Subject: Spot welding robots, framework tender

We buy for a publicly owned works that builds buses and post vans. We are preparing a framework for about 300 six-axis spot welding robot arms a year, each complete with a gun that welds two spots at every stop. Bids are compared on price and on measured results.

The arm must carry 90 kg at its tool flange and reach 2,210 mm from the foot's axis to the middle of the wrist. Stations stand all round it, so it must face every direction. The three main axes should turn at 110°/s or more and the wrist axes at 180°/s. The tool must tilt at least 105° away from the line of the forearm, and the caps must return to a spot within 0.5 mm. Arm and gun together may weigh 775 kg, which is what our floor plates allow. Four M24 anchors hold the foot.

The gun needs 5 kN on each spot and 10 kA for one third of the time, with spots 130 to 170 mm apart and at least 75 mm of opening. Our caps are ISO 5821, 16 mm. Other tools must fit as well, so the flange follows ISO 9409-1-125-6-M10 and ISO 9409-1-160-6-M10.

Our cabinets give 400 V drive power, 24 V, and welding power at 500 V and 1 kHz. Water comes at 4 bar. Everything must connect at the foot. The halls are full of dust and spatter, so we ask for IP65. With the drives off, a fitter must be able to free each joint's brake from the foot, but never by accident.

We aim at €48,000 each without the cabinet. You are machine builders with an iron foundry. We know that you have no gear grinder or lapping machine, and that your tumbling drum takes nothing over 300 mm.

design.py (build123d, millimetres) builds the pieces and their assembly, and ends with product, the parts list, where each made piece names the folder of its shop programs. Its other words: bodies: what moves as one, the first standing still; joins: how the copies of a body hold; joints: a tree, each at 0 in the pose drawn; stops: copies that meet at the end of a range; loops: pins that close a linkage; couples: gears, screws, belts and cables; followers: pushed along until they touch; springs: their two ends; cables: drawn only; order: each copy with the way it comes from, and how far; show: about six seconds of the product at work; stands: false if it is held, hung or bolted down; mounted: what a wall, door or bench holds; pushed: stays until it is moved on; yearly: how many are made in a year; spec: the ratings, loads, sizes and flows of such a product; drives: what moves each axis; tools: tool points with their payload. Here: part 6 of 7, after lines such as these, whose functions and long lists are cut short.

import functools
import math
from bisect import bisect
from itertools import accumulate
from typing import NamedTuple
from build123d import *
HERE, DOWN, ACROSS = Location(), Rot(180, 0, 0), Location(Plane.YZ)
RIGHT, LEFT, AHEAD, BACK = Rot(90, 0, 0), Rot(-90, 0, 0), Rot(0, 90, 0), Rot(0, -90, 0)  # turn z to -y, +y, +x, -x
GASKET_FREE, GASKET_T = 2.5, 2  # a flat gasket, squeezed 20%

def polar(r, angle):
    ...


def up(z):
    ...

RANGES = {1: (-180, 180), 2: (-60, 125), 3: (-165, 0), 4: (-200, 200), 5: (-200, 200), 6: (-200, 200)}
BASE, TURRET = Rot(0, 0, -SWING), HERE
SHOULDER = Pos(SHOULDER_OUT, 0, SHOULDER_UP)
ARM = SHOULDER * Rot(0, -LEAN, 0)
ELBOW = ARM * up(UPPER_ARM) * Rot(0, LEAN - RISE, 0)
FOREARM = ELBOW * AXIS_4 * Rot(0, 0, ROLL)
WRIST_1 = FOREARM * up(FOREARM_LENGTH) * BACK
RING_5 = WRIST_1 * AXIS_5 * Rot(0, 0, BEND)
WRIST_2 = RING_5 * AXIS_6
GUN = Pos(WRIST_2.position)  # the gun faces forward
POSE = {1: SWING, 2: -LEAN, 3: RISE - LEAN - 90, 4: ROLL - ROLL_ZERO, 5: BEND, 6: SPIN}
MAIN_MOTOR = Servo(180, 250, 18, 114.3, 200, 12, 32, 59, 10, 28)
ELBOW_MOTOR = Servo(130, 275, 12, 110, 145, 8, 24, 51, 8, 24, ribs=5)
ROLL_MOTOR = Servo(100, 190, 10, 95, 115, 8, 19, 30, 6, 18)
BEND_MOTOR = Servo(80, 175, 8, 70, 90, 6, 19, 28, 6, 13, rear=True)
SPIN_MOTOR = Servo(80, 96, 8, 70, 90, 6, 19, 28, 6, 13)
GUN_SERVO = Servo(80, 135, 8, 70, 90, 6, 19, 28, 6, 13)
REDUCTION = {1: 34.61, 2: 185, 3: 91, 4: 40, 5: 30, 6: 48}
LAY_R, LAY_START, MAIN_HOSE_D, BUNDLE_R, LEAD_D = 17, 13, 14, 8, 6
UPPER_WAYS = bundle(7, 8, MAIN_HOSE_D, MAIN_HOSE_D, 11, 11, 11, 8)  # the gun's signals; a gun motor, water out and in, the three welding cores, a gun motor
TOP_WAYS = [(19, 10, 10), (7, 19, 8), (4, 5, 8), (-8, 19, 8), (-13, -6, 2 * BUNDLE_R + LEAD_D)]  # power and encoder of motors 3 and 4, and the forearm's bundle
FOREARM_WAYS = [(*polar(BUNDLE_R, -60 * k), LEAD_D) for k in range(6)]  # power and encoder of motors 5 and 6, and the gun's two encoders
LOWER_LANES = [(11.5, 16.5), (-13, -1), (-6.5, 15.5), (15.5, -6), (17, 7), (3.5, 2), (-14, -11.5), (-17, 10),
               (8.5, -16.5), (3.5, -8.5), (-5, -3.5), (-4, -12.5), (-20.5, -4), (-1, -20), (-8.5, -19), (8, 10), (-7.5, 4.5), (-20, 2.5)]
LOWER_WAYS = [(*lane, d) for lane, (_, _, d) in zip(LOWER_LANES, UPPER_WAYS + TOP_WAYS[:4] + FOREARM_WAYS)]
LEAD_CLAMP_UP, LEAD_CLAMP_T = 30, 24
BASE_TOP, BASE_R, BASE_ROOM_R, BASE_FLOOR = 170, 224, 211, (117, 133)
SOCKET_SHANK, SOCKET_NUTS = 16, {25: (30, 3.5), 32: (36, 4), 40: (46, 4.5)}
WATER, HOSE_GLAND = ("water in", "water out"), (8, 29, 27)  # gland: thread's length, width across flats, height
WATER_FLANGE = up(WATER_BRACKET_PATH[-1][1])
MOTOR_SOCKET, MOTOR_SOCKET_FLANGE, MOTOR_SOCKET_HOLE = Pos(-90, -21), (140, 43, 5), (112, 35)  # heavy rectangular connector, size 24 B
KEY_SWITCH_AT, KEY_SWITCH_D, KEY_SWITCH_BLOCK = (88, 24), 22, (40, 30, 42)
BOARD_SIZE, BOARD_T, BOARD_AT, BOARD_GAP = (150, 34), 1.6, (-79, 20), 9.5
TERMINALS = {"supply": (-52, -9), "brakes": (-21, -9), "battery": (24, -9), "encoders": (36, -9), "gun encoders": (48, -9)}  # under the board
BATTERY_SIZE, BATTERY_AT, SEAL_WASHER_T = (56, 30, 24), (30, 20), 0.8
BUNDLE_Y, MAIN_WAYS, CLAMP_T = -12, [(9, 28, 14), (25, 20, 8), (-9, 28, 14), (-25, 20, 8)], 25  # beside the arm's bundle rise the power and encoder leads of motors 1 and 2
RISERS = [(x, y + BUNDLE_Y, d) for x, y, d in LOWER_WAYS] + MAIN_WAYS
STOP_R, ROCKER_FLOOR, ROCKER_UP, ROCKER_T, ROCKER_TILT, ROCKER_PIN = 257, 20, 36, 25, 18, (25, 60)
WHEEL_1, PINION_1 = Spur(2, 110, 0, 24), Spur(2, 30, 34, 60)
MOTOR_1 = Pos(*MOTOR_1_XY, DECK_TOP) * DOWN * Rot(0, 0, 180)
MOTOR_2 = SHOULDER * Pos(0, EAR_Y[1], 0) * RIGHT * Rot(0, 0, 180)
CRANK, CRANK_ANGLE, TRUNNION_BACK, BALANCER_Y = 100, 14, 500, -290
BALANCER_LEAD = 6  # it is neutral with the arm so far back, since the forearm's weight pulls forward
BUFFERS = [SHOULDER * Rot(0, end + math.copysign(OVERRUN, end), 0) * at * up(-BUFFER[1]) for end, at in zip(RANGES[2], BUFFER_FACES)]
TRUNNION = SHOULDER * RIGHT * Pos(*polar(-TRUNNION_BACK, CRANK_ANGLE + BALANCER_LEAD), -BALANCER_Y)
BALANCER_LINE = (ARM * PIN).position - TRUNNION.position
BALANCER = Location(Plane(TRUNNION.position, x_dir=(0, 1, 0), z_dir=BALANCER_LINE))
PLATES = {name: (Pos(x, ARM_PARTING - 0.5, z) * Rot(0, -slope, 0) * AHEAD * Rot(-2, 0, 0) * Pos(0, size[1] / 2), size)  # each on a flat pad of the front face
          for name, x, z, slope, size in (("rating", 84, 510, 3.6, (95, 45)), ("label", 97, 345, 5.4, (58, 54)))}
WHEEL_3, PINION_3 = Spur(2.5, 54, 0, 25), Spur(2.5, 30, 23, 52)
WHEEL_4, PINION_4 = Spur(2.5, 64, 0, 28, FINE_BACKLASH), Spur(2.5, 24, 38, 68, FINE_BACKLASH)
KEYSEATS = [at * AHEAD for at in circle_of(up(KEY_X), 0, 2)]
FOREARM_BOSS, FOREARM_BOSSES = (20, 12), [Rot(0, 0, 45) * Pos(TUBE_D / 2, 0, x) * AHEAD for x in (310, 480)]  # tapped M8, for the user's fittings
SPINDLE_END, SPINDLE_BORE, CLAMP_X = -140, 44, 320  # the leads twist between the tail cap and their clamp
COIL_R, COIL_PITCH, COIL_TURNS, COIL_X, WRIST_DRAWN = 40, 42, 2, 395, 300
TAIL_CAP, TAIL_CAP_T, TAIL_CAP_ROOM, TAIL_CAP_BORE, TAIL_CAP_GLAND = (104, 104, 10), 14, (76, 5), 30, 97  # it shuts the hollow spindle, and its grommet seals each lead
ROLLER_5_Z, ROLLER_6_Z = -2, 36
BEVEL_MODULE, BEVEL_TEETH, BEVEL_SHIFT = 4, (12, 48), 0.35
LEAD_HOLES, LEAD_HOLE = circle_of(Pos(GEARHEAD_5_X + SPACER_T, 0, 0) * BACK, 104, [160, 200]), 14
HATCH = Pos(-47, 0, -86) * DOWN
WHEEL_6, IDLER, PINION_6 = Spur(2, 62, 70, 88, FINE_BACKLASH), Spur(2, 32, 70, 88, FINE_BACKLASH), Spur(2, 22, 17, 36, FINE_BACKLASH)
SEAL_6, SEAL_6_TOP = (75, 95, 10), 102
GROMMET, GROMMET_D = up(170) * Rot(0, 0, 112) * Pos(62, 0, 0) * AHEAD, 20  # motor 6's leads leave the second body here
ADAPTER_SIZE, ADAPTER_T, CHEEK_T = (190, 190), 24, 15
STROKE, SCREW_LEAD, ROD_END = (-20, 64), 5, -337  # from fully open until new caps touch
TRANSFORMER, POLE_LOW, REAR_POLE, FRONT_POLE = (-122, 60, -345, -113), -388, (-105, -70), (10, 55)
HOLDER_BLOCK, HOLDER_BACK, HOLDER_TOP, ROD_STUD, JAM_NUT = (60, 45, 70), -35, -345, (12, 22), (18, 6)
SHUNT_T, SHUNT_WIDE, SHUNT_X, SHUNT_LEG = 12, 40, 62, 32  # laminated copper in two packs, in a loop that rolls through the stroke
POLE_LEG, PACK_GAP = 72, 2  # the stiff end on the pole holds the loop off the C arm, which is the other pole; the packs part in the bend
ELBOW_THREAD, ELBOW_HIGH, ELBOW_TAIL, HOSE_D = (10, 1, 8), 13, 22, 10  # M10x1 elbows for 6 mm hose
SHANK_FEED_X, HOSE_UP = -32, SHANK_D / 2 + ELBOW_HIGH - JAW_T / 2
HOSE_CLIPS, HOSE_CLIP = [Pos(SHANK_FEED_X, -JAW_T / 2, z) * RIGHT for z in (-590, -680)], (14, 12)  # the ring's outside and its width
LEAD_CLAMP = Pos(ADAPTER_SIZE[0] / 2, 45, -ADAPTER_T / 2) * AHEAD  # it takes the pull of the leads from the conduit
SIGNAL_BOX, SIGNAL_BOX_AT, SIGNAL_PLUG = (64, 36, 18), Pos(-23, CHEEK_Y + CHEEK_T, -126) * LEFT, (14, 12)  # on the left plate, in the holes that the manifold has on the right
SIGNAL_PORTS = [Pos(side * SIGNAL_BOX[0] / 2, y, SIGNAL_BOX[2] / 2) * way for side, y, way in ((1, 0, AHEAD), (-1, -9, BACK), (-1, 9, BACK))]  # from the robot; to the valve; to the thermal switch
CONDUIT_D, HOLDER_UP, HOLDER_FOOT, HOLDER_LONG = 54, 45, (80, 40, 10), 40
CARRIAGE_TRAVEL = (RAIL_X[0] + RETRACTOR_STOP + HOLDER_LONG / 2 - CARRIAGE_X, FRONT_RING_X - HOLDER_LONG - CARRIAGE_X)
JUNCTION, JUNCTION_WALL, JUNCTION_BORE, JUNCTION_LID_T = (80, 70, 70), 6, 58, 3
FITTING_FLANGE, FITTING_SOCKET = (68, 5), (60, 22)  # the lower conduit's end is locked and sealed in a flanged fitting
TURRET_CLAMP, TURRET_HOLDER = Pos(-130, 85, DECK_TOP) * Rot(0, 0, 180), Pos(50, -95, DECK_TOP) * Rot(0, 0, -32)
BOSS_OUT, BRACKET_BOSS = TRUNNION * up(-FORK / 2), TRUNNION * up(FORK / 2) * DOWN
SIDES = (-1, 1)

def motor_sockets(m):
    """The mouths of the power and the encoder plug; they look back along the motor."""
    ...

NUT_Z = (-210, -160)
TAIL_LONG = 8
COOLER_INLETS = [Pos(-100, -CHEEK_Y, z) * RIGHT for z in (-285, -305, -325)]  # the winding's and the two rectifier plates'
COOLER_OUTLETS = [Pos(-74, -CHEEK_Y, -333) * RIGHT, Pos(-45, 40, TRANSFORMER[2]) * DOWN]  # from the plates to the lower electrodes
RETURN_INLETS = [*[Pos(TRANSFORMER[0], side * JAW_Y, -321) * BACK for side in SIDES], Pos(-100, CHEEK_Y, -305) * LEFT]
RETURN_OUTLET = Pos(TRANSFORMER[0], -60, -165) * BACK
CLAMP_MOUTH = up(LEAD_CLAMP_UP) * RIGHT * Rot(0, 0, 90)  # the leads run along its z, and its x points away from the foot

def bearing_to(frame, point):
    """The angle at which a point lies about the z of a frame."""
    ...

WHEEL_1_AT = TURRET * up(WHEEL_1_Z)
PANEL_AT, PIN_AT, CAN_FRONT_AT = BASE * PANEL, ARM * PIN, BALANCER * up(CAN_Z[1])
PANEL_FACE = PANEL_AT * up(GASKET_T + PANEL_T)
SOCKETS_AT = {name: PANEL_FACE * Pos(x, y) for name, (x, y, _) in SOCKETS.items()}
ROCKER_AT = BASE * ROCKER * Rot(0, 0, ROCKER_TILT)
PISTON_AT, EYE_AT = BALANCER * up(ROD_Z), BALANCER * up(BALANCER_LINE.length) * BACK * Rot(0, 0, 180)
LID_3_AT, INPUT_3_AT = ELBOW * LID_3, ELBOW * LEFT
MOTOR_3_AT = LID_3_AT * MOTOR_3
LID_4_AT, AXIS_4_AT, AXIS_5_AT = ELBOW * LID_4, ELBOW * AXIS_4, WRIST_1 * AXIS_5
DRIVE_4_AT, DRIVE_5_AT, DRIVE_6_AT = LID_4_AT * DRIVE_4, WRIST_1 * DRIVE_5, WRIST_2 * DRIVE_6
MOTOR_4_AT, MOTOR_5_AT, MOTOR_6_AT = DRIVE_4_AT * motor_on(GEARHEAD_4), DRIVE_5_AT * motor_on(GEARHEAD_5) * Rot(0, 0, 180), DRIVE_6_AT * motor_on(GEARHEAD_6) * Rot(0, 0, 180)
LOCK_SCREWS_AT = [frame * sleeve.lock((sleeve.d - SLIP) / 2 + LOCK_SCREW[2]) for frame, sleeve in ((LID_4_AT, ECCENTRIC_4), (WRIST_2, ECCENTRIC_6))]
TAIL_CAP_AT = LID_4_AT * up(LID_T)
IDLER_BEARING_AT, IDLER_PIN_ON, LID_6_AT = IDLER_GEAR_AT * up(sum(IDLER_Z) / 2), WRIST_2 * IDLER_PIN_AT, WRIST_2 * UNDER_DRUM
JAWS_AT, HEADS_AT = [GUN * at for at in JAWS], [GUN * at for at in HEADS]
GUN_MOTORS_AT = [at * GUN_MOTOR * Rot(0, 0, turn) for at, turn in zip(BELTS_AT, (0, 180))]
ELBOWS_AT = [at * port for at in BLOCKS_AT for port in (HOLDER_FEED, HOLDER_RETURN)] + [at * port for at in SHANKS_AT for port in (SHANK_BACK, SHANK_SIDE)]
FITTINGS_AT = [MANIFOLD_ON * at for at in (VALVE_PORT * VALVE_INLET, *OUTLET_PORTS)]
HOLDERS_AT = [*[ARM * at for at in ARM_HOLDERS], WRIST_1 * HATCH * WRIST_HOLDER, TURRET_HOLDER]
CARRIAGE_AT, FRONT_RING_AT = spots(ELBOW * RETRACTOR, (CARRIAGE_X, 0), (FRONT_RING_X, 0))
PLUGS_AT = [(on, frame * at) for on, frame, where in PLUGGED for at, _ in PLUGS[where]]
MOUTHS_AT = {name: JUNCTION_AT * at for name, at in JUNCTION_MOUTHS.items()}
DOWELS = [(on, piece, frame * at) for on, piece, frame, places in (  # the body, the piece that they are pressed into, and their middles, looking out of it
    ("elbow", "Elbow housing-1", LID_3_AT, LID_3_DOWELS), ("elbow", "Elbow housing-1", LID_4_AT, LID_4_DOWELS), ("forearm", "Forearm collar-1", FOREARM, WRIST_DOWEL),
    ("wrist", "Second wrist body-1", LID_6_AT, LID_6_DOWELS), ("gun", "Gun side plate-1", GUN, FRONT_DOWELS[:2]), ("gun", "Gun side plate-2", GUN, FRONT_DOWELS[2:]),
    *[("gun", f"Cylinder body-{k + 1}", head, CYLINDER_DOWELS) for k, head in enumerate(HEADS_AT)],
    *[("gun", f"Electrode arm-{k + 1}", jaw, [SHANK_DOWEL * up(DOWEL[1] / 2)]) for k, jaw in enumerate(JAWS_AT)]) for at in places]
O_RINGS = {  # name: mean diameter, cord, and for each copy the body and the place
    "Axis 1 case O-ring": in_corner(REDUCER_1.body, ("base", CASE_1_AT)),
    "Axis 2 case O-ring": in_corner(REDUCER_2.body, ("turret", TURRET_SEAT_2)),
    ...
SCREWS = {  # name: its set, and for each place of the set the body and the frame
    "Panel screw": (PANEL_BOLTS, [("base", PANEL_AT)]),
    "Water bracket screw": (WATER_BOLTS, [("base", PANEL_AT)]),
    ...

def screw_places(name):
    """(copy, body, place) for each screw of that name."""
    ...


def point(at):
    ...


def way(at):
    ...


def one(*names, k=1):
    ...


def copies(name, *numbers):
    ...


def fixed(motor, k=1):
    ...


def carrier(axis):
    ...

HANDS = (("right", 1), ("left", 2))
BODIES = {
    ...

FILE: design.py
    "balancer can": one("Balancer can", "Balancer rear cap", "Balancer front cap", "Rod bush", "Trunnion", "Balancer spring", "Inner spring") + copies("Jack nut", 1, 2),
    "balancer rod": one("Balancer rod", "Balancer eye", "Rod stud", "Spring plate", "Eye bearing outer ring"),
    "elbow": [*one("Elbow housing", "Axis 3 reducer case", "Axis 3 gear cover", "Motor guard", "Axis 4 gear cover", "Axis 4 reducer case", "Nose seal", "Tail seal", "Tray post", "Cable tray", "Conduit rail"),
              *fixed("Axis 3 motor"), *fixed("Axis 4 motor"), *copies("Input bearing outer ring", 1, 2), *copies("Forearm bearing outer ring", 1, 2),
              *copies("Post nut", *range(1, 7)), *one("Retractor guide", "Axis 4 eccentric", "Eccentric set screw", "Tail cap", "Tail grommet"),
              *one("Junction box", "Junction gasket", "Junction lid", "Conduit fitting", "Hose grommet", "Lead grommet")],
    "carriage": one("Retractor carriage"),
    "input 3": [*one("Axis 3 input gear", "Axis 3 gear"), *copies("Input bearing inner ring", 1, 2)],
    "rotor 3": one("Axis 3 motor rotor", "Axis 3 pinion", "End washer M8"),
    "forearm": [*one("Forearm spindle", "Forearm tube", "Forearm collar", "Axis 4 gear", "Spindle key", "Locknut", "First wrist body", "Wrist cover", "Mesh spacer", "Axis 5 reducer case",
                     "Crossed roller inner ring", "Axis 5 seal", "Cable sleeve", "Forearm cable clamp", "Spindle bush"), *fixed("Axis 5 motor"), *copies("Forearm bearing inner ring", 1, 2), "Spindle key-2", *copies("Forearm boss", 1, 2), "Conduit holder-3"],
    "pinion 4": [*one("Axis 4 pinion", "Axis 4 reducer carrier"), "End washer M10-2"],
    "rotor 4": one("Axis 4 motor rotor", "Axis 4 input gear"),
    "wrist": [*one("Second wrist body", "Bevel ring gear", "Axis 6 gear cover", "Axis 6 reducer case", "Idler pin", "End washer M6", "Wrist grommet", "Axis 6 seal", "Axis 6 eccentric"), *fixed("Axis 6 motor"),
              *copies("Crossed roller outer ring", 1, 2), *copies("Thrust washer", 1, 2), "Eccentric set screw-2"],
    "pinion 5": one("Bevel pinion", "Axis 5 reducer carrier"),
    "rotor 5": one("Axis 5 motor rotor", "Axis 5 input gear"),
    "gun": [*one("Tool flange", "Centring ring", "Axis 6 gear", "Tool dowel", "Gun adapter", "Gun front plate", "Welding transformer", "Water manifold", "Water valve", "Gallery plug", "Gun cable clamp", "Signal box", "Flange grommet"), "Crossed roller inner ring-2",
            *[c for k in (1, 2) for c in one("Cable bushing half", "Gun side plate", "Arm insulator", "Electrode arm", "Bus bar", "Lower shank", "Cap adapter", "Cylinder body", "Belt case", "Belt case lid", "Timing belt",
                                             "Lower water tube", "Water baffle", "Shank plug", "Angled shunt end", k=k)],
            *fixed("Gun motor"), *fixed("Gun motor", 2), *copies("Electrode cap", 3, 4), *copies("Hose elbow", 5, 6, 7, 8), *copies("Hose clip", 1, 2, 3, 4),
            *copies("Hose fitting", *range(1, 6)), *copies("Insulating bush", *range(1, 13)), *copies("Arm washer", *range(1, 13))],
    "idler": one("Idler gear", "Idler bearing cup", "Idler bearing needles"),
    "pinion 6": [*one("Axis 6 pinion", "Axis 6 reducer carrier"), "End washer M8-2"],
    "rotor 6": one("Axis 6 motor rotor", "Axis 6 input gear"),
    **{f"{hand} electrode": one("Cylinder rod", "Jam nut", "Electrode holder", "Upper water tube", "Upper shank", "Electrode cap", "Straight shunt end", k=k) + copies("Hose elbow", 2 * k - 1, 2 * k) for hand, k in HANDS},
    **{f"{hand} spindle": one("Cylinder spindle", "Pulley", "Pulley flange", k=k) for hand, k in HANDS},
    **{f"{hand} gun rotor": [f"Gun motor rotor-{k}", *one("Pulley", "Pulley flange", k=k + 2)] for hand, k in HANDS},
}
for copy_name, on_body, _ in (place for name in SCREWS for place in screw_places(name)):
    BODIES[on_body].append(copy_name)
for piece_name, piece_places in {"Grease plug": PLUGS_AT, "Dowel": DOWELS, **{name: row[2] for name, row in O_RINGS.items()}}.items():
    for copy_number, (on_body, *_) in enumerate(piece_places, 1):
        BODIES[on_body].append(f"{piece_name}-{copy_number}")

ABOUT = {1: HERE, 2: SHOULDER * LEFT, 3: ELBOW * RIGHT, 4: FOREARM, 5: RING_5, 6: GUN * up(ROLLER_6_Z)}
LINKS = ["base", "turret", "upper arm", "elbow", "forearm", "wrist", "gun"]
BALANCER_TRAVEL = [round(math.hypot(TRUNNION_BACK + polar(CRANK, angle)[0], polar(CRANK, angle)[1]) - BALANCER_LINE.length, 2) for angle in (RANGES[2][1] + BALANCER_LEAD, 0)]
ROCKER_SWING = [-2 * ROCKER_TILT, 0]


def shaft(name, on, at, along):
    return {"name": name, "type": "hinge", "on": on, "moves": name, "at": point(at), "axis": way(along)}


JOINTS = [
    *[{"name": f"axis {k}", "type": "hinge", "on": LINKS[k - 1], "moves": LINKS[k], "at": point(at), "axis": way(at), "range": [round(end - POSE[k], 1) for end in RANGES[k]]} for k, at in ABOUT.items()],
    shaft("centre gear", "turret", WHEEL_1_AT, ABOUT[1]), shaft("rotor 1", "turret", MOTOR_1, ABOUT[1]), shaft("rotor 2", "turret", MOTOR_2, ABOUT[2]),
    shaft("input 3", "elbow", INPUT_3_AT, ABOUT[3]), shaft("rotor 3", "elbow", MOTOR_3_AT, ABOUT[3]),
    shaft("pinion 4", "elbow", DRIVE_4_AT, ABOUT[4]), shaft("rotor 4", "elbow", MOTOR_4_AT, ABOUT[4]),
    shaft("pinion 5", "forearm", DRIVE_5_AT, ABOUT[4]), shaft("rotor 5", "forearm", MOTOR_5_AT, ABOUT[4]),
    shaft("idler", "wrist", IDLER_BEARING_AT, ABOUT[6]), shaft("pinion 6", "wrist", DRIVE_6_AT, ABOUT[6]), shaft("rotor 6", "wrist", MOTOR_6_AT, ABOUT[6]),
    {**shaft("stop rocker", "base", ROCKER_AT, ROCKER_AT), "range": ROCKER_SWING},
    shaft("balancer can", "turret", TRUNNION, ABOUT[2]),
    {**shaft("balancer rod", "balancer can", PISTON_AT, BALANCER), "type": "slide", "range": BALANCER_TRAVEL},
    {**shaft("carriage", "elbow", CARRIAGE_AT * up(8), AXIS_4_AT), "type": "slide", "range": list(CARRIAGE_TRAVEL), "holds_by": "load"},  # the conduit pulls it against the unit's own spring
    *[{**shaft(f"{hand} electrode", "gun", HEADS_AT[k - 1] * up(NUT_Z[0]), DOWN), "type": "slide", "range": list(STROKE)} for hand, k in HANDS],
    *[shaft(f"{hand} spindle", "gun", HEADS_AT[k - 1], HERE) for hand, k in HANDS],
    *[shaft(f"{hand} gun rotor", "gun", GUN_MOTORS_AT[k - 1], HERE) for hand, k in HANDS],
]


def geared(follows, drive, ratio, *between):
    return {"follows": follows, "drive": drive, "ratio": ratio, "between": one(*between)}


def reduced(follows, drive, axis, sense=1):
    return {**geared(follows, drive, sense * REDUCTION[axis], f"Axis {axis} input gear", f"Axis {axis} reducer carrier"), "unit": True}


COUPLES = [
    reduced("centre gear", "axis 1", 1), geared("rotor 1", "centre gear", -WHEEL_1.teeth / PINION_1.teeth, "Axis 1 pinion", "Centre gear"),
    reduced("rotor 2", "axis 2", 2),
    reduced("input 3", "axis 3", 3, -1), geared("rotor 3", "input 3", -WHEEL_3.teeth / PINION_3.teeth, "Axis 3 pinion", "Axis 3 gear"),
    geared("pinion 4", "axis 4", -WHEEL_4.teeth / PINION_4.teeth, "Axis 4 pinion", "Axis 4 gear"), reduced("rotor 4", "pinion 4", 4),
    geared("pinion 5", "axis 5", BEVEL_TEETH[1] / BEVEL_TEETH[0], "Bevel pinion", "Bevel ring gear"), reduced("rotor 5", "pinion 5", 5),
    geared("idler", "axis 6", -WHEEL_6.teeth / IDLER.teeth, "Idler gear", "Axis 6 gear"), geared("pinion 6", "idler", -IDLER.teeth / PINION_6.teeth, "Axis 6 pinion", "Idler gear"), reduced("rotor 6", "pinion 6", 6),
    *[{"follows": f"{hand} spindle", "drive": f"{hand} electrode", "ratio": 360 / SCREW_LEAD, "between": one("Cylinder spindle", "Cylinder rod", k=k), "unit": True} for hand, k in HANDS],
    *[{"follows": f"{hand} gun rotor", "drive": f"{hand} spindle", "between": copies("Pulley", k + 2, k), "belt": f"Timing belt-{k}"} for hand, k in HANDS],
]


def drive(joint, motor, k, rated, speed):
    return {"joint": joint, "by": one(f"{motor} stator", f"{motor} rotor", k=k), "rated": rated, "peak": round(2.4 * rated), "speed": speed, "brake": True}


# The gun is the payload. With 90 kg at its centre, axis 3 holds up to 1850 N m, 66% of its rating. Axis 2 holds up to 2930 N m after the balancer, 79%,
# and 3140 with the arm stretched right back. The motors give the rated torques for good up to 3000 rpm (motor 6: 6000); top speed lasts only for a move.
DRIVES = [drive("axis 1", "Main motor", 1, 2500, 170), drive("axis 2", "Main motor", 2, 3700, 125), drive("axis 3", "Axis 3 motor", 1, 2800, 165),
          drive("axis 4", "Axis 4 motor", 1, 600, 200), drive("axis 5", "Axis 5 motor", 1, 440, 200), drive("axis 6", "Axis 6 motor", 1, 220, 265),
          *[{**drive(f"{hand} electrode", "Gun motor", k, 3400, 250), "peak": 5000} for hand, k in HANDS]]

JOINS = [
    *[[*one(a, b), "weld"] for a, b in (("Forearm spindle", "Forearm tube"), ("Forearm collar", "Forearm tube"), ("Balancer rear cap", "Balancer can"))],  # MAG butt welds through the whole wall, tested by ultrasound
    [*one("Trunnion", "Balancer can"), "weld"],  # a MAG fillet on each side
    *[[f"Forearm boss-{k}", "Forearm tube-1", "weld"] for k in (1, 2)],  # the forearm is welded in a jig and stress-relieved; its seats, pilot and holes are finished afterwards
    *[[*one(a, b), "press"] for a, b in (("Wrist grommet", "Second wrist body"), ("Cable clamp", "Cable tube"), ("Forearm cable clamp", "Forearm tube"), ("Spindle bush", "Forearm spindle"),
                                         ("Centre bearing inner ring", "Centre gear"), ("Rocker pin", "Base"), ("Axis 1 seal", "Turret"), ("Balancer pin", "Upper arm"),
                                         ("Eye bearing outer ring", "Balancer eye"), ("Rod bush", "Balancer front cap"), ("Input bearing outer ring", "Elbow housing"), ("Nose seal", "Elbow housing"),
                                         ("Tail seal", "Axis 4 gear cover"), ("Axis 5 seal", "First wrist body"), ("Cable sleeve", "First wrist body"), ("Axis 6 seal", "Second wrist body"), ("Tool dowel", "Tool flange"),
                                         ("Idler bearing cup", "Idler gear"), ("Forearm bearing inner ring", "Forearm spindle"), ("Trunnion bush", "Turret"),
                                         ("Tail grommet", "Tail cap"), ("Hose grommet", "Junction box"), ("Lead grommet", "Junction box"))],
    *[[f"{a}-{k}", f"{b}-1", "press"] for k in (1, 2) for a, b in (("Bracket dowel", "Turret"), ("Input bearing inner ring", "Axis 3 input gear"), ("Forearm bearing outer ring", "Elbow housing"))],
    ["Trunnion bush-2", "Balancer bracket-1", "press"],
    *[[f"Dowel-{k}", piece, "press"] for k, (_, piece, _) in enumerate(DOWELS, 1)], [*one("Stop dog", "Turret"), "press"], ["Stop dog-2", "Upper arm-1", "press"], ["Stop sleeve-1", "Stop dog-2", "press"],
    # Retaining compound fills the play of the wrist's keys and splines
    *[[*one(a, b), "glue"] for a, b in (("Axis 4 gear", "Forearm spindle"), ("Axis 4 pinion", "Axis 4 reducer carrier"), ("Axis 6 pinion", "Axis 6 reducer carrier"))],
    *[[*one(a, b, k=k), "solder"] for k in (1, 2) for a, b in (("Upper shank", "Electrode holder"), ("Cap adapter", "Lower shank"))],  # tin-silver seals and conducts; the shoulder takes the force
    [*one("Encoder converter", "Brake release board"), "solder"],
    *[[*one("Lower shank", "Electrode arm", k=k), "clamp"] for k in (1, 2)], *[[*one(a, b), "glue"] for a, b in (("Button membrane", "Connector panel"), ("Rating plate", "Upper arm"), ("Label plate", "Upper arm"))],
    *[[*one("Electrode cap", "Upper shank", k=k), "press"] for k in (1, 2)],  # the caps sit on self-locking tapers and are twisted off when worn
    *[[f"Electrode cap-{k + 2}", f"Cap adapter-{k}", "press"] for k in (1, 2)],
]


# ---------------------------------------------------------------- order of assembly

def put(names, along, travel):
    """The copies come down the z of along; a name without a number is the first copy."""
    names = [names] if isinstance(names, str) else names
    return {"put": [n if n[0] == "@" or n.rpartition("-")[2].isdigit() and "-" in n else f"{n}-1" for n in names], "from": way(along), "travel": travel}


def first(names):
    return {"put": put(names, HERE, 0)["put"]}


def group(name, along, travel, *steps):
    return [{"group": name, "steps": list(steps)}, put(f"@{name}", along, travel)]


def screwed(name, start=0, stop=None, travel=0):
    """One step for each direction that the screws come from."""
    steps = {}
    for copy, _, at in screw_places(name)[start:stop]:
        steps.setdefault(tuple(round(v, 3) for v in way(at)), put([], at, travel or SCREWS[name][0].length + 5))["put"].append(copy)
    return list(steps.values())


def sealed(name, k=1, travel=15):
    return put(f"{name} O-ring-{k}", O_RINGS[f"{name} O-ring"][2][k - 1][1], travel)


def dowelled(*numbers):
    return put(copies("Dowel", *numbers), DOWELS[numbers[0] - 1][2], 20)


def greased(*numbers):
    return [put(f"Grease plug-{k}", PLUGS_AT[k - 1][1], 45 if PLUGS_AT[k - 1][0] == "upper arm" else 15) for k in numbers]


def whole(motor, k=1):
    return [*fixed(motor, k), f"{motor} rotor-{k}"]


def rings(name, k=1):
    return one(f"{name} inner ring", f"{name} outer ring", k=k)


def reducer(axis):
    return one(f"Axis {axis} reducer case", f"Axis {axis} reducer carrier", f"Axis {axis} input gear")


def elbows(*numbers):
    return [put(f"Hose elbow-{k}", ELBOWS_AT[k - 1], 20) for k in numbers]


def electrode_arm(k):
    return group(f"electrode arm {k}", DOWN, 130, first(f"Electrode arm-{k}"), put(copies("Hose clip", 2 * k - 1, 2 * k), RIGHT, 20), *screwed("Hose clip screw", 2 * k - 2, 2 * k))


def lower_electrode(k):
    return group(f"lower electrode {k}", AHEAD, 140, first(f"Lower shank-{k}"), put(f"Water baffle-{k}", HERE, 30), put(f"Lower water tube-{k}", BACK, 240), put(f"Cap adapter-{k}", HERE, 30), put(f"Shank plug-{k}", AHEAD, 15))


def welding_head(k):
    four = (4 * k - 4, 4 * k)
    return group(f"welding head {k}", AHEAD, 120,
                 first(one("Cylinder body", "Cylinder rod", "Cylinder spindle", k=k)), dowelled(2 * k + 10, 2 * k + 11), put(f"Belt case-{k}", HERE, 60), *screwed("Belt case screw", *four),
                 put(whole("Gun motor", k), DOWN, 60), *screwed("Gun motor screw", *four), put(copies("Pulley", k, k + 2), HERE, 60), put(f"Timing belt-{k}", HERE, 60),
                 put(copies("Pulley flange", k, k + 2), HERE, 40), put(copies("Pulley screw", k, k + 2), HERE, 40), put(f"Belt case lid-{k}", HERE, 20), *screwed("Belt lid screw", *four),
                 put(f"Jam nut-{k}", DOWN, 30),
                 *group(f"upper electrode {k}", DOWN, 30, first(f"Electrode holder-{k}"), put(f"Upper water tube-{k}", DOWN, 50), put(f"Upper shank-{k}", DOWN, 80), *elbows(2 * k - 1, 2 * k)),
                 put(f"Straight shunt end-{k}", BACK, 20), *screwed("Shunt screw", 2 * k - 2, 2 * k), put(f"Electrode cap-{k}", DOWN, 20))


ORDER = [
    first("Base"), put(copies("Lifting eye", 1, 2, 3, 4), HERE, 40), put("Earth lock washer", HERE, 20), put("Earth lug", HERE, 20), *screwed("Earth screw"),
    put("Stop rocker", HERE, 100), put("Rocker pin", BASE * AHEAD, 70),
    sealed("Pilot", travel=50), *group("cable tube", HERE, 80, first("Cable tube"), put("Cable clamp", DOWN, 40)), *screwed("Cable tube screw", travel=240),
    *group("panel", PANEL_AT, 60,
           first("Connector panel"), put(one("Motor socket", "Signal socket", "Panel socket", "Welding socket", "Key switch head") + copies("Hose gland", 1, 2), PANEL_AT, 30), *screwed("Motor socket screw", travel=40),
           put(copies("Socket nut", 1, 2, 3) + one("Signal socket nut", "Welding socket nut"), PANEL_AT * DOWN, 30), put("Key switch block", PANEL_AT * DOWN, 30), put(copies("Board spacer", *range(1, 7)), PANEL_AT * DOWN, 30),
           *group("release board", PANEL_AT * DOWN, 30, first("Brake release board"), put("Encoder converter", PANEL_AT * DOWN, 20)), *screwed("Board screw"), put("Encoder battery", PANEL_AT * DOWN, 30), put(copies("Battery washer", 1, 2), PANEL_AT, 10), *screwed("Battery screw"),
           put("Button membrane", PANEL_AT, 10), put("Panel gasket", PANEL_AT * DOWN, 40)),
    *screwed("Panel screw"),
    *group("water couplings", PANEL_AT, 40, first("Water bracket"), put(copies("Water bulkhead", 1, 2), PANEL_AT, 30), put(copies("Socket nut", 4, 5), PANEL_AT * DOWN, 30)), *screwed("Water bracket screw", travel=100),
    put("Bottom gasket", DOWN, 30), put("Bottom cover", DOWN, 30), *screwed("Bottom cover screw"),
    # axis 1
    sealed("Axis 1 case", travel=200), put(["Axis 1 reducer case", "Axis 1 input gear", *carrier(1)], HERE, 240), *screwed("Axis 1 case screw"),
    put("Centre gear", HERE, 100), *screwed("Centre gear screw"), put(rings("Centre bearing"), HERE, 60),
    sealed("Turret", travel=100), *group("turret", HERE, 120, first("Turret"), put("Stop dog-1", DOWN, 70)), *screwed("Turret screw"), *screwed("Neck screw"), put("Axis 1 seal", HERE, 40), put("Conduit holder-4", HERE, 120), *screwed("Holder screw", 6, 8, 100),
    put("Trunnion bush-1", BOSS_OUT, 40), put(copies("Bracket dowel", 1, 2), RIGHT, 30), put("Turret cable clamp", HERE, 30), *screwed("Turret clamp screw", travel=60), *[put(f"Rubber buffer-{k + 1}", at, 30) for k, at in enumerate(BUFFERS)],
    # axis 2 and balancer
    sealed("Axis 2 case"), put(["Axis 2 reducer case", *carrier(2)], RIGHT, 160), *screwed("Axis 2 case screw"), sealed("Arm"),
    *group("upper arm", RIGHT, 250, first("Upper arm"), put("Balancer pin", RIGHT, 90), put("Stop dog-2", LEFT, 70), put("Stop sleeve", LEFT, 60)), *screwed("Shoulder screw"),

    *[put(f"{name.title()} plate", ARM * at, 10) for name, (at, _) in PLATES.items()],
    *group("balancer", RIGHT, 200,
           first("Balancer can"), put("Balancer rear cap", BALANCER * DOWN, 50), put("Trunnion", BALANCER, 300), put("Balancer spring", BALANCER, 670), put("Inner spring", BALANCER, 670),
           *group("balancer plunger", BALANCER, 120, first("Balancer rod"), put("Spring plate", BALANCER * DOWN, 20), *screwed("Spring plate screw")),
           *group("balancer cap", BALANCER, 240, first("Balancer front cap"), put("Rod bush", BALANCER, 60)), *screwed("Balancer cap screw"),  # a press holds the cap down on the springs
           put(copies("Jack nut", 1, 2), BALANCER, 20), *screwed("Jack screw"),
           put("Rod stud", BALANCER, 40), put("Balancer eye", BALANCER, 40), put(rings("Eye bearing"), RIGHT, 40)),
    put("Pin keeper", RIGHT, 30), *screwed("Pin keeper screw"),
    *group("bracket", RIGHT, 220, first("Balancer bracket"), put("Trunnion bush-2", BRACKET_BOSS, 40)), *screwed("Bracket screw", travel=260),
    sealed("Motor"), sealed("Motor", 2),
    *group("motor 1", HERE, 120, first(whole("Main motor")), put("Axis 1 pinion", MOTOR_1, 70), put("End washer M10-1", MOTOR_1, 20), *screwed("Axis 1 pinion screw")),
    *group("motor 2", LEFT, 260, first(whole("Main motor", 2)), put("Axis 2 input gear", MOTOR_2, 70), *screwed("Axis 2 input screw")), *screwed("Main motor screw"),
    # elbow and forearm
    *group("elbow", LEFT, 200,
           first("Elbow housing"), put(rings("Input bearing"), LEFT, 130), sealed("Axis 3 case"), put(["Axis 3 reducer case", *carrier(3)], RIGHT, 80), *screwed("Axis 3 case screw"), sealed("Arm", 2),
           put("Axis 3 input gear", LEFT, 250), put("Axis 3 gear", LEFT, 60), put(rings("Input bearing", 2), LEFT, 30), dowelled(1, 2),
           put("Axis 3 gear cover", LEFT, 30), *screwed("Axis 3 cover screw"), sealed("Motor", 3),
           *group("motor 3", LEFT, 90, first(whole("Axis 3 motor")), put("Axis 3 pinion", RIGHT, 60), put("End washer M8-1", RIGHT, 20), *screwed("Axis 3 pinion screw")),
           *screwed("Axis 3 motor screw"), put("Motor guard", LEFT, 30), *screwed("Guard screw")),
    *screwed("Elbow screw"), *greased(len(PLUGS_AT)), put("Hub cover", RIGHT, 20), *screwed("Hub cover screw"),
    # the front cup is pressed in alone, its cone laid in and the seal pressed in over it; a sleeve from the tail backs the cone while the spindle is drawn through
    put(rings("Forearm bearing"), FOREARM, 60), put("Nose seal", FOREARM, 30),
    *group("forearm", FOREARM, 300,
           first("Forearm tube"), put("Forearm spindle", FOREARM * DOWN, 30), put("Forearm collar", FOREARM, 30), put(copies("Forearm boss", 1, 2), FOREARM * FOREARM_BOSSES[0], 20),
           dowelled(5), put("Forearm cable clamp", FOREARM, 480)),
    put(rings("Forearm bearing", 2), LID_4_AT, 130),
    *[{"put": [f"Spindle key-{k + 1}"], "path": [[11 * v for v in way(FOREARM * at)], [100 * v for v in way(LID_4_AT)]]} for k, at in enumerate(KEYSEATS)],
    put("Axis 4 gear", LID_4_AT, 100), put("Locknut", LID_4_AT, 60), dowelled(3, 4),
    put("Axis 4 gear cover", LID_4_AT, 40), *screwed("Axis 4 cover screw"), put("Tail seal", LID_4_AT, 30), put("Spindle bush", LID_4_AT, 30),
    *group("tail cap", LID_4_AT, 30, first("Tail cap"), sealed("Tail cap"), put("Tail grommet", LID_4_AT, 20)), *screwed("Tail cap screw"),
    put("Axis 4 eccentric O-ring-1", LID_4_AT, 20), put("Axis 4 eccentric", LID_4_AT, 20), sealed("Pilot", 2),
    *group("reducer 4", LID_4_AT, 110, first(reducer(4)), put("Axis 4 pinion", FOREARM, 70), put("End washer M10-2", FOREARM, 20), *screwed("Axis 4 pinion screw")),
    *screwed("Axis 4 reducer screw"), put("Eccentric set screw-1", LOCK_SCREWS_AT[0], 30), put(whole("Axis 4 motor"), LID_4_AT, 50), *screwed("Axis 4 motor screw"),
    # wrist
    *group("wrist", FOREARM, WRIST_DRAWN,
           first("First wrist body"), put("Cable sleeve", RING_5, 70), put("Axis 5 seal", RING_5, 40),
           *group("second body", RING_5, 80,
                  first("Second wrist body"),
                  *group("bevel ring", RING_5 * DOWN, 30, first("Bevel ring gear"), put(rings("Crossed roller"), RING_5, 30), *screwed("Axis 5 outer screw")), *screwed("Bevel ring screw"),
                  put("Axis 6 seal", DOWN, 50), put("Wrist grommet", WRIST_2 * GROMMET, 25), dowelled(6, 7),
                  sealed("Idler", travel=40), put("Idler pin", DOWN, 50), put("End washer M6-1", HERE, 10), *screwed("Idler screw"), put("Thrust washer-1", DOWN, 40),
                  *group("idler", DOWN, 40, first("Idler gear"), put(one("Idler bearing cup", "Idler bearing needles"), DOWN, 30)), put("Thrust washer-2", DOWN, 20),
                  *group("flange bearing", DOWN, 50, first("Axis 6 gear cover"), sealed("Axis 6 bearing"), put(rings("Crossed roller", 2), DOWN, 20), put("Axis 6 gear", HERE, 30), *screwed("Axis 6 gear screw")),
                  *screwed("Axis 6 outer screw"), *screwed("Axis 6 cover screw"), put("Axis 6 eccentric O-ring-1", HERE, 20), put("Axis 6 eccentric", HERE, 20), sealed("Axis 6 case"),
                  *group("reducer 6", HERE, 200, first(reducer(6)), put("Axis 6 pinion", DOWN, 40), put("End washer M8-2", DOWN, 20), *screwed("Axis 6 pinion screw")),
                  *screwed("Axis 6 reducer screw"), put("Eccentric set screw-2", LOCK_SCREWS_AT[1], 30), put(whole("Axis 6 motor"), HERE, 150), *screwed("Axis 6 motor screw"),
                  *group("tool flange", DOWN, 70, first("Tool flange"), put("Cable bushing half-1", HERE, 20), put("Cable bushing half-2", HERE, 50), *screwed("Bushing screw", travel=50), put("Flange grommet", HERE, 20)), *screwed("Flange screw")),
           *screwed("Axis 5 inner screw"), sealed("Hatch"), put("Wrist cover", WRIST_1 * HATCH, 20), *screwed("Wrist cover screw"), sealed("Axis 5 case", travel=40), sealed("Wrist"), put("Mesh spacer", FOREARM * DOWN, 40),
           *group("reducer 5", FOREARM * DOWN, 90, first(reducer(5)), put("Bevel pinion", FOREARM, 20), *screwed("Bevel pinion screw")),
           *screwed("Axis 5 reducer screw"), put(whole("Axis 5 motor"), FOREARM * DOWN, 50), *screwed("Axis 5 motor screw")),
    *[{"put": [copy], "path": [[130 * v for v in way(at)], [60 * v for v in way(at * AHEAD)]]} for copy, _, at in screw_places("Wrist screw")],
    # gun
    put("Centring ring", DOWN, 20), *screwed("Centring ring screw"), put("Tool dowel", DOWN, 20), put("Gun adapter", DOWN, 30), *screwed("Gun screw"), put("Gun cable clamp", AHEAD, 20), *screwed("Gun clamp screw", travel=70),
    put("Gun side plate-1", RIGHT, 30), put("Gun side plate-2", LEFT, 30), *screwed("Side plate screw"), dowelled(8, 9, 10, 11), put("Gun front plate", AHEAD, 30), *screwed("Front plate screw"),
    *welding_head(1), *welding_head(2), *screwed("Cylinder screw", travel=240),
    *group("transformer", BACK, 200, first("Welding transformer"), put(copies("Angled shunt end", 1, 2), DOWN, 20), *screwed("Pole screw", travel=40)), *screwed("Transformer screw"),
    put(copies("Arm insulator", 1, 2), DOWN, 130), *electrode_arm(1), *electrode_arm(2), *[put(copies(name, *range(k, k + 6)), side, 35) for name in ("Insulating bush", "Arm washer") for k, side in ((1, RIGHT), (7, LEFT))],
    *screwed("Electrode arm screw"), put(copies("Bus bar", 1, 2), BACK, 30), *screwed("Bus bar screw"),
    *lower_electrode(1), *lower_electrode(2), dowelled(16, 17), *screwed("Shank screw", travel=40), *elbows(5, 6, 7, 8), put(copies("Electrode cap", 3, 4), HERE, 20),
    *group("manifold", RIGHT, 40, first("Water manifold"), put("Gallery plug", BACK, 15), put("Water valve", HERE, 20), put("Hose fitting-1", BACK, 20), put(copies("Hose fitting", 2, 3, 4, 5), DOWN, 20)), *screwed("Manifold screw"),
    put("Signal box", LEFT, 20), *screwed("Signal box screw"),
    # outside dress
    put("Tray post", ELBOW, 30), *screwed("Post screw"), put("Cable tray", ELBOW, 30), *screwed("Tray screw"), put("Conduit rail", ELBOW, 60), *screwed("Rail screw"),
    *[{"put": copies("Post nut", *numbers), "path": [[12 * v for v in way(ELBOW * DOWN)], [120 * v for v in way(side)]]} for numbers, side in (((1, 2, 3, 4), LEFT), ((5, 6), RIGHT))],
    put(one("Retractor guide", "Retractor carriage"), ELBOW, 30), *screwed("Retractor screw"),
    *[put(f"Conduit holder-{k + 1}", at, 20) for k, at in enumerate(HOLDERS_AT[:3])], *screwed("Holder screw", 0, 6, 100),
    *group("junction box", RIGHT, 30, first("Junction box"), sealed("Conduit"), put("Conduit fitting", MOUTHS_AT["rear"], 10), *screwed("Conduit fitting screw", travel=35)),
    *screwed("Junction screw", travel=90), *[put(f"{name} grommet", MOUTHS_AT[mouth], 10) for name, mouth in (("Hose", "front"), ("Lead", "top"))],
    put("Junction gasket", RIGHT, 20), put("Junction lid", RIGHT, 20), *screwed("Junction lid screw"), *greased(*range(1, len(PLUGS_AT))),
]


# ---------------------------------------------------------------- cables and hoses

def via(on, frame, *rows):
    """Stations of a cable on a body: (x, y, z), and after it the way that the cable runs where that is set."""
    return [(on, (frame * Pos(*row[:3])).position, ((frame * Pos(*row[3:])).position - frame.position).normalized() if row[3:] else None) for row in rows]


def out_of(on, at, *ahead):
    return via(on, at, *[(0, 0, z, 0, 0, 1) for z in ahead or (0,)])


def into(on, at, *ahead):
    return via(on, at, *[(0, 0, z, 0, 0, -1) for z in ahead or (0,)])


def held(on, at):
    return via(on, at, *[(x, 0, HOLDER_UP, 1, 0, 0) for x in (-MOUTH, MOUTH)])


def plugged(on, frame, motor, k, d):
    """Back along a motor and round into its plug: 0 for power and brake, 1 for the encoder."""
    r = 3.4 * d
    return via(on, frame * motor_sockets(motor)[k], (2 * r, 0, 0, 0, 0, 1), (r, 0, r, -1, 0, 0), (0, 0, 0, 0, 0, -1))


def smoothed(stations):
    out = []
    for (_, a, _), (on, b, heading), (_, c, _) in zip(stations[:1] + stations, stations, stations[1:] + stations[-1:]):
        out.append((on, b, heading if heading is not None else ((b - a).normalized() * (c - b).length + (c - b).normalized() * (b - a).length).normalized()))
    return out


def abreast(stations, mouth, lane, end=-1):
    """The way of one cable of a bundle: at the last station, or with end = 1 the first, it lies at lane (x, y) of the frame mouth."""
    out, offset = [], (mouth * Pos(*lane[:2])).position - mouth.position
    for on, at, heading in smoothed(stations)[::end]:
        if out and (axis := out[-1][2].cross(heading)).length > 1e-6:
            offset = offset.rotate(Axis((0, 0, 0), axis), out[-1][2].get_angle(heading))
        out.append((on, at + offset - heading * offset.dot(heading), heading))
    return out[::end]


def cable(d, finish, *legs):
    return {"d": d, "finish": finish, "through": [[on, [round(v, 2) for v in at], [round(v, 4) for v in heading]] for on, at, heading in smoothed([s for leg in legs for s in leg])]}


BLACK, GREY, GREEN, BLUE, RED_HOSE, DARK_GREEN = "black rubber", "#b9bbbd plastic", "#86b41e plastic", "#2f6fc4 plastic", "#c8202c plastic", "#1d5c50 plastic"
MOUTH = 22  # a conduit ends so far from the middle of its holder
BOARD_BACK, KEY_SWITCH_BACK = PANEL_AT * Pos(*BOARD_AT, GASKET_T - BOARD_GAP - BOARD_T), PANEL_AT * Pos(*KEY_SWITCH_AT, GASKET_T - KEY_SWITCH_BLOCK[2])
UPPER_FINISHES = (BLACK, BLACK, GREEN, GREEN, GREEN, GREEN, GREEN, BLACK)


def behind(socket, x=0, y=0):
    """A place on the back of a socket, looking into the base."""
    return {**SOCKETS_AT, "motors": PANEL_FACE * MOTOR_SOCKET}[socket] * Pos(x, y, -SOCKET_SHANK) * DOWN


def riser(k, start):
    """From the connector panel to way k of the clamp in the hollow of axis 1."""
    p = (BASE.inverse() * start).position
    return out_of("base", start) + via("base", BASE, (-150, 0.7 * p.Y, min(p.Z, 55))) + out_of("base", Pos(*RISERS[k][:2], BASE_FLOOR[0]), 0, CLAMP_T + 2)


def arm_lead(k, finish, start, before=()):
    """Up through axis 1, and in a loop on the turret into the lower conduit."""
    loop = via("turret", HERE, (0, BUNDLE_Y, 436, 0, 0, 1), (-70, BUNDLE_Y, 512, -1, 0, 0), (-134, -16, 452, 0, -0.15, -1), (-70, -42, 394, 1, -0.45, 0)) + held("turret", TURRET_HOLDER)[:1]
    return cable(LOWER_WAYS[k][2], finish, before, riser(k, start), abreast(loop, HERE, LOWER_WAYS[k], 1))


def pole(socket, k):
    """Place k of those round the back of a round socket."""
    r, count = {"signals": (11, 7), "gun": (8, 5), "welding": (9, 3)}[socket]
    return behind(socket, *polar(r, 360 * k / count))


def on_board(terminal):
    return BOARD_BACK * Pos(*TERMINALS[terminal]) * DOWN


def main_lead(k, start, frame, *rows):
    """Up through axis 1, and through the turret's clamp to motor 1 or 2."""
    (x, y, d), turn = MAIN_WAYS[k], TURRET_CLAMP.position.X / 2
    return cable(d, BLACK, riser(len(LOWER_WAYS) + k, start), via("turret", HERE, (x, y, 422, 0, 0, 1), (turn, y, 422 + x - turn, -1, 0, 0), (2 * turn - x, y, 422, 0, 0, -1)),
                 out_of("turret", TURRET_CLAMP * CLAMP_MOUTH * Pos(0, -x), -LEAD_CLAMP_T / 2, LEAD_CLAMP_T / 2), via("turret", HERE, *rows), plugged("turret", frame, MAIN_MOTOR, k % 2, d))


def elbow_lead(k, finish, frame, motor, *rows):
    x, y, d = TOP_WAYS[k]
    return cable(d, finish, into_box(len(UPPER_WAYS) + k), out_of_box("top", x, y), via("elbow", ELBOW, *rows), plugged("elbow", frame, motor, k % 2, d))


def into_box(k):
    """Lead k leaves the lower conduit."""
    return into("elbow", MOUTHS_AT["rear"] * Pos(*LOWER_LANES[k]), FITTING_FLANGE[1])


def out_of_box(mouth, x=0, y=0):
    return out_of("elbow", MOUTHS_AT[mouth] * Pos(x, y), -JUNCTION_WALL, 0)


def down_forearm(k, onward, lag=60):
    """From the junction box round the tail, through the hollow spindle and the clamp, and round the coil, which it leaves lag degrees before it goes onward."""
    run = (out_of_box("top", *TOP_WAYS[4][:2]) + via("elbow", ELBOW, (46, -130, 266, -1, 0, 0), (-126, -112, 240), (-208, -55, 205, 0, 1, -0.4))
           + into("elbow", TAIL_CAP_AT, TAIL_CAP_T, 0) + out_of("forearm", FOREARM, CLAMP_X, CLAMP_X + CLAMP_T))
    start, steps = 150 - 60 * k, 4 * COIL_TURNS
    flare = via("forearm", FOREARM * Rot(0, 0, start - 70), (0.72 * COIL_R, 0, COIL_X - 11, 0.85, 1, 0.45))
    sweep = 360 * COIL_TURNS + (bearing_to(FOREARM, onward[0][1]) - lag - start + 180) % 360 - 180
    coil = [s for a in (sweep * n / steps for n in range(steps + 1))
            for s in via("forearm", FOREARM * Rot(0, 0, start + a), (COIL_R, 0, COIL_X + COIL_PITCH * a / 360, 0, math.tau * COIL_R, COIL_PITCH))]
    return into_box(k - len(FOREARM_WAYS)) + abreast(run, FOREARM, FOREARM_WAYS[k]) + flare + coil + onward


def through_wrist(hole, side):
    """Past motor 5, behind the hatch and up the sleeve of axis 5."""
    y = (LEAD_HOLES[hole] * Pos(0, 3.2 * side, 0)).position.Y
    return via("forearm", WRIST_1 * LEAD_HOLES[hole], *[(x, 3.2 * side, z, 0, 0, -1) for x, z in ((-4, 250), (-4, 80), (0, 30), (0, -46))]) + via("forearm", AXIS_5_AT, (-2, 0.8 * y, -30, 0, 0, 1))


def spin_lead(k, side):
    return cable(LEAD_D, BLACK, down_forearm(2 + k, through_wrist(0, side)), via("wrist", WRIST_2, (-62, 4 * side - 8, 196, 0.87, 0.1, -0.5)),
                 via("wrist", WRIST_2 * GROMMET, *[(0, 3.5 * side, z, 0, 0, 1) for z in (-10, 12)], (-30, 3.5 * side, 44 + 2 * side, -1, 0, 0)), plugged("wrist", MOTOR_6_AT, SPIN_MOTOR, k, LEAD_D))


def gun_encoder_lead(k, side):
    return cable(LEAD_D, BLACK, down_forearm(4 + k, through_wrist(1, side)), via("wrist", WRIST_2, (-50, 6 * side - 12, 172, 0.87, 0, -0.5)),
                 via("gun", GUN, *[(0, 6 * side, z, 0, 0, -1) for z in (SEAL_6_TOP, -ADAPTER_T)], (40, 22 * side, -50, 1, 0.5 * side, 0), (98, 100 * side, -42, 0, side, 0), (68, 150 * side, -100, 0, 0, -1)),
                 plugged("gun", GUN_MOTORS_AT[k], GUN_SERVO, 1, LEAD_D))


def elbow_hose(k):
    """From the junction box in a loop, which lets the upper conduit slide, and into that conduit."""
    loop = via("elbow", ELBOW, (191, -128, 259, 0, 0, 1), (133, -128, 318, -1, 0, 0), (-60, -132, 304, -1, 0, 0), (-118, -98, 352, 0, 0.7, 1)) + held("carriage", CARRIAGE_AT)[:1]
    return cable(UPPER_WAYS[k][2], UPPER_FINISHES[k], into_box(k), abreast(out_of_box("front") + loop, MOUTHS_AT["front"], UPPER_WAYS[k], 1))


def gun_lead(k, rows, *legs):
    """From the upper conduit round the wrist, through way k of the gun's clamp and on by the rows."""
    mouth = GUN * LEAD_CLAMP * CLAMP_MOUTH
    bight = via("forearm", GUN, (-15, 260, 300, -0.1, 1, 0), (-105, 440, 220, -0.25, 0, -1))  # behind the wrist, long enough for the whole range of axis 6
    loop = held("forearm", HOLDERS_AT[2])[1:] + bight + via("gun", GUN, (108, 168, 40)) + out_of("gun", mouth, -LEAD_CLAMP_T / 2, LEAD_CLAMP_T / 2)
    return cable(UPPER_WAYS[k][2], UPPER_FINISHES[k], abreast(loop, mouth, UPPER_WAYS[k]), via("gun", GUN, *rows), *legs)


def signal_port(k):
    return GUN * SIGNAL_BOX_AT * SIGNAL_PORTS[k] * up(SIGNAL_PLUG[1])


def water_loop(k, finish, belly):
    """From the manifold into the transformer's side."""
    return cable(HOSE_D, finish, out_of("gun", FITTINGS_AT[k + 1], 34), via("gun", GUN, belly), into("gun", GUN * COOLER_INLETS[k], TAIL_LONG))


def tail(k):
    """The body and the place of a hose elbow's tail."""
    return ("right electrode", "left electrode", "gun", "gun")[k // 2], ELBOWS_AT[k] * up(ELBOW_HIGH) * BACK * up(ELBOW_TAIL)


def arm_hose(k, *rows):
    """From a rectifier plate down the side of an electrode arm to its shank."""
    clipped = [s for at in HOSE_CLIPS for s in via("gun", JAWS_AT[k] * at, (0, HOSE_CLIP[1] / 2, HOSE_UP, 0, -1, 0))]
    return cable(HOSE_D, RED_HOSE, out_of("gun", GUN * COOLER_OUTLETS[k], TAIL_LONG), via("gun", GUN, *rows), clipped, into(*tail(5 + 2 * k)))


def shunt_pack(hand, jaw, holder, side):
    """The inner (-1) or outer (1) pack of a shunt's foils, from the transformer's pole to an electrode holder."""
    end, bend = side * SHUNT_T / 4, side * (SHUNT_T / 4 + PACK_GAP / 2)
    return cable(SHUNT_T / 2, "copper", via("gun", jaw, (SHUNT_X - end, 0, POLE_LOW - POLE_LEG, 0, 0, -1)),
                 via(f"{hand} electrode", holder, (-120 - bend, 0, -63, 0, 0, -1), (-84, 0, -108 - bend, 1, 0, 0), (HOLDER_BACK - SHUNT_T / 2 + end, 0, -SHUNT_LEG, 0, 0, 1)))


CABLES = [
    # from the panel to the lower conduit: the gun's signals, motors and encoders, water, welding current, and power and encoder of motors 3 to 6
    *[arm_lead(lane, BLACK, pole("gun", k)) for k, lane in enumerate((0, 1, 7, 16, 17))],
    *[arm_lead(lane, GREEN, behind(name), out_of("base", behind(name) * WATER_FLANGE.inverse())) for lane, name in zip((3, 2), WATER)],
    *[arm_lead(4 + k, GREEN, pole("welding", k)) for k in range(3)],
    *[arm_lead(8 + 2 * k, BLACK, behind("motors", *at)) for k, at in enumerate(((24, 0), (36, 0), (46, 5), (46, -5)))], *[arm_lead(9 + 2 * k, GREY, pole("signals", k - 2)) for k in range(4)],
    # motors 1 and 2
    main_lead(0, behind("motors", 8), MOTOR_1, (-172, 150, 440)), main_lead(1, pole("signals", 4), MOTOR_1, (-160, 140, 430)),
    main_lead(2, behind("motors", -12), MOTOR_2, (-118, 190, 380, 0, 1, 0), (-40, 260, 400, 1, 0, 0.3), (100, 244, 450), (166, 175, 532, 0.7, 0.2, 0.7)),
    main_lead(3, pole("signals", 3), MOTOR_2, (-103, 190, 370, 0, 1, 0), (-40, 246, 384, 1, 0, 0.3), (100, 236, 425), (195, 176, 500)),
    # behind the panel: the brakes' outputs with the converter's 24 V, the buttons' 24 V by way of the key switch, the battery; from the board its backup and the 5 V into the encoders' leads, and the brakes' feed into the motors' leads
    cable(6, GREY, out_of("base", pole("signals", 2)), via("base", BASE, (-232, 70, 64)), into("base", on_board("supply"))),
    cable(3, RED_HOSE, out_of("base", behind("signals", 3)), via("base", BASE, (-226, -40, 74)), out_of("base", KEY_SWITCH_BACK * Pos(-12, 0))),
    cable(3, RED_HOSE, into("base", KEY_SWITCH_BACK * Pos(12, 0)), via("base", BASE, (-216, -60, 94, 0, 1, 0), (-222, 90, 90)), into("base", on_board("supply") * Pos(-9, 0))),
    cable(3, RED_HOSE, into("base", PANEL_AT * Pos(*BATTERY_AT), GASKET_T - BATTERY_SIZE[2]), via("base", BASE, (-238, 12, 82)), into("base", on_board("battery"))),
    cable(3, RED_HOSE, out_of("base", on_board("encoders"), 0, 14), via("base", BASE, (-250, 21, 60)), into("base", behind("signals", -3), 8, 0)),
    cable(3, RED_HOSE, out_of("base", on_board("gun encoders"), 0, 14), via("base", BASE, (-254, -10, 67)), into("base", behind("gun", -10.5), 8, 0)),
    cable(6, GREY, out_of("base", on_board("brakes"), 0, 22), via("base", BASE, (-236, 114, 59)), into("base", behind("motors", -32), 20, 0)),
    # the lower conduit is gripped in each holder, and hangs in a bight long enough for the whole range of axis 2
    cable(CONDUIT_D, "#3a3840 plastic", held("turret", TURRET_HOLDER), via("turret", HERE, (290, -222, 384, 1, -0.3, 0.35)), via("upper arm", ARM, (-26, -246, 10, 0.05, 0, 1)), *[held("upper arm", at) for at in HOLDERS_AT[:2]],
          via("upper arm", ARM, (-65, -253, 820, -0.53, -0.1, 0.85)), via("elbow", ARM, (-66, -193, 1018, 0.6, 0.53, 0.62)), into("elbow", MOUTHS_AT["rear"], FITTING_SOCKET[1], 2)),
    # motors 3 and 4
    elbow_lead(0, BLACK, MOTOR_3_AT, ELBOW_MOTOR, (114, -50, 288, 0, 1, 0), (122, 75, 268), (150, 138, 150), (196, 250, 106)),
    elbow_lead(1, GREY, MOTOR_3_AT, ELBOW_MOTOR, (100, -50, 288, 0, 1, 0), (108, 80, 272), (134, 144, 164), (176, 250, 84)),
    elbow_lead(2, BLACK, MOTOR_4_AT, ROLL_MOTOR, (88, -50, 292, 0, 1, 0), (40, 80, 296, -1, 0.2, 0), (-176, 56, 296, -1, -0.15, 0)),
    elbow_lead(3, GREY, MOTOR_4_AT, ROLL_MOTOR, (76, -50, 294, 0, 1, 0), (36, 68, 300, -1, 0.2, 0), (-176, 40, 298, -1, -0.15, -0.1)),
    # motors 5 and 6, and the gun's encoders
    *[cable(LEAD_D, BLACK, down_forearm(k, into("forearm", MOTOR_5_AT * motor_sockets(BEND_MOTOR)[k]), lag)) for k, lag in enumerate((110, 60))],
    *[spin_lead(k, side) for k, side in enumerate(SIDES)], *[gun_encoder_lead(k, side) for k, side in enumerate(SIDES)],
    # all that the gun needs but its encoders' leads goes through the upper conduit
    *[elbow_hose(k) for k in range(len(UPPER_WAYS))],
    cable(CONDUIT_D, "#232238 plastic", held("carriage", CARRIAGE_AT), held("elbow", FRONT_RING_AT), via("elbow", ELBOW, (580, -30, 340)), held("forearm", HOLDERS_AT[2])),
    # water in, water out and the welding cores
    gun_lead(3, [(104, -81, -4), (30, -140, -12, -1, -0.1, 0), (-59, -140, -8, -1, 0, 0), (-104, -137, -52, 0, 0, -1)], into("gun", FITTINGS_AT[0], 34)),
    gun_lead(2, [(118, -90, -10), (40, -157, -28, -1, -0.1, 0), (-70, -158, -24, -1, 0, 0), (-183, -120, -95)], into("gun", GUN * RETURN_OUTLET, TAIL_LONG)),
    *[gun_lead(k, [belly, (5, y, -92, -1, 0, 0)]) for k, belly, y in ((4, (88, -42, -58), -50), (5, (84, -18, -66), -22), (6, (96, -28, -74), -36))],
    # the gun's motors
    gun_lead(1, [(134, -60, -46), (108, -160, -76), (54, -172, -150, 0, 0, -1)], plugged("gun", GUN_MOTORS_AT[0], GUN_SERVO, 0, 8)),
    gun_lead(7, [(140, 7, -48, 0, 0, -1), (140, 34, -74, 0, 1, 0), (112, 150, -72), (54, 176, -150, 0, 0, -1)], plugged("gun", GUN_MOTORS_AT[1], GUN_SERVO, 0, 8)),
    # 24 V and signals to the signal box, and from there to the valve with its flow switch and to the transformer's thermal switch
    gun_lead(0, [(126, 0, -45, 0, 0, -1), (122, 36, -76, 0, 1, 0), (106, 104, -80), (70, 124, -110)], into("gun", signal_port(0))),
    cable(5, BLACK, out_of("gun", signal_port(1)), via("gun", GUN, (-96, 96, -80), (-90, 40, -58, 0, -1, 0), (-86, -60, -58, 0, -1, 0), (-78, -112, -64), (-25, -134, -72, 1, 0, 0))),
    cable(12, DARK_GREEN, out_of("gun", signal_port(2)), via("gun", GUN, (-142, 66, -112, 0, -1, 0.3), (-148, 6, -108), (-164, -40, -170, 0, 0, -1), (-162, -80, -255, 0, 0, -1), (TRANSFORMER[0], -84, -295, 1, 0, 0))),
    # Water passes the valve into the manifold, and from there four ways to the return gallery of the transformer's water block:
    # through the winding; through each rectifier plate and a lower electrode; and through both upper electrodes.
    water_loop(0, BLACK, (-94, -137, -250, -0.2, 0, -1)), water_loop(1, BLUE, (-60, -152, -275)), water_loop(2, BLUE, (-34, -164, -312)),
    arm_hose(0, (-36, -140, -338, 1, 0, -0.1), (14, -140, -400, 0, 0, -1), (-40, -122, -520, 0, 0, -1)), arm_hose(1, (-45, 42, -520, 0, 0, -1)),
    *[cable(HOSE_D, RED_HOSE, out_of(*tail(4 + 2 * k)), via("gun", at, (-86, 0, -610, 0, 0, 1), (-144, 0, -490, 0, 0, 1), (-162, 0, -353, 0, 0, 1)), into("gun", GUN * RETURN_INLETS[k], TAIL_LONG)) for k, at in enumerate(JAWS_AT)],
    cable(HOSE_D, BLACK, out_of("gun", FITTINGS_AT[4], 34), via("gun", GUN, (40, -134, -330), (34, -128, -470, 0, 0, -1), (76, -112, -534, 1, 0.2, 0)), into(*tail(0))),
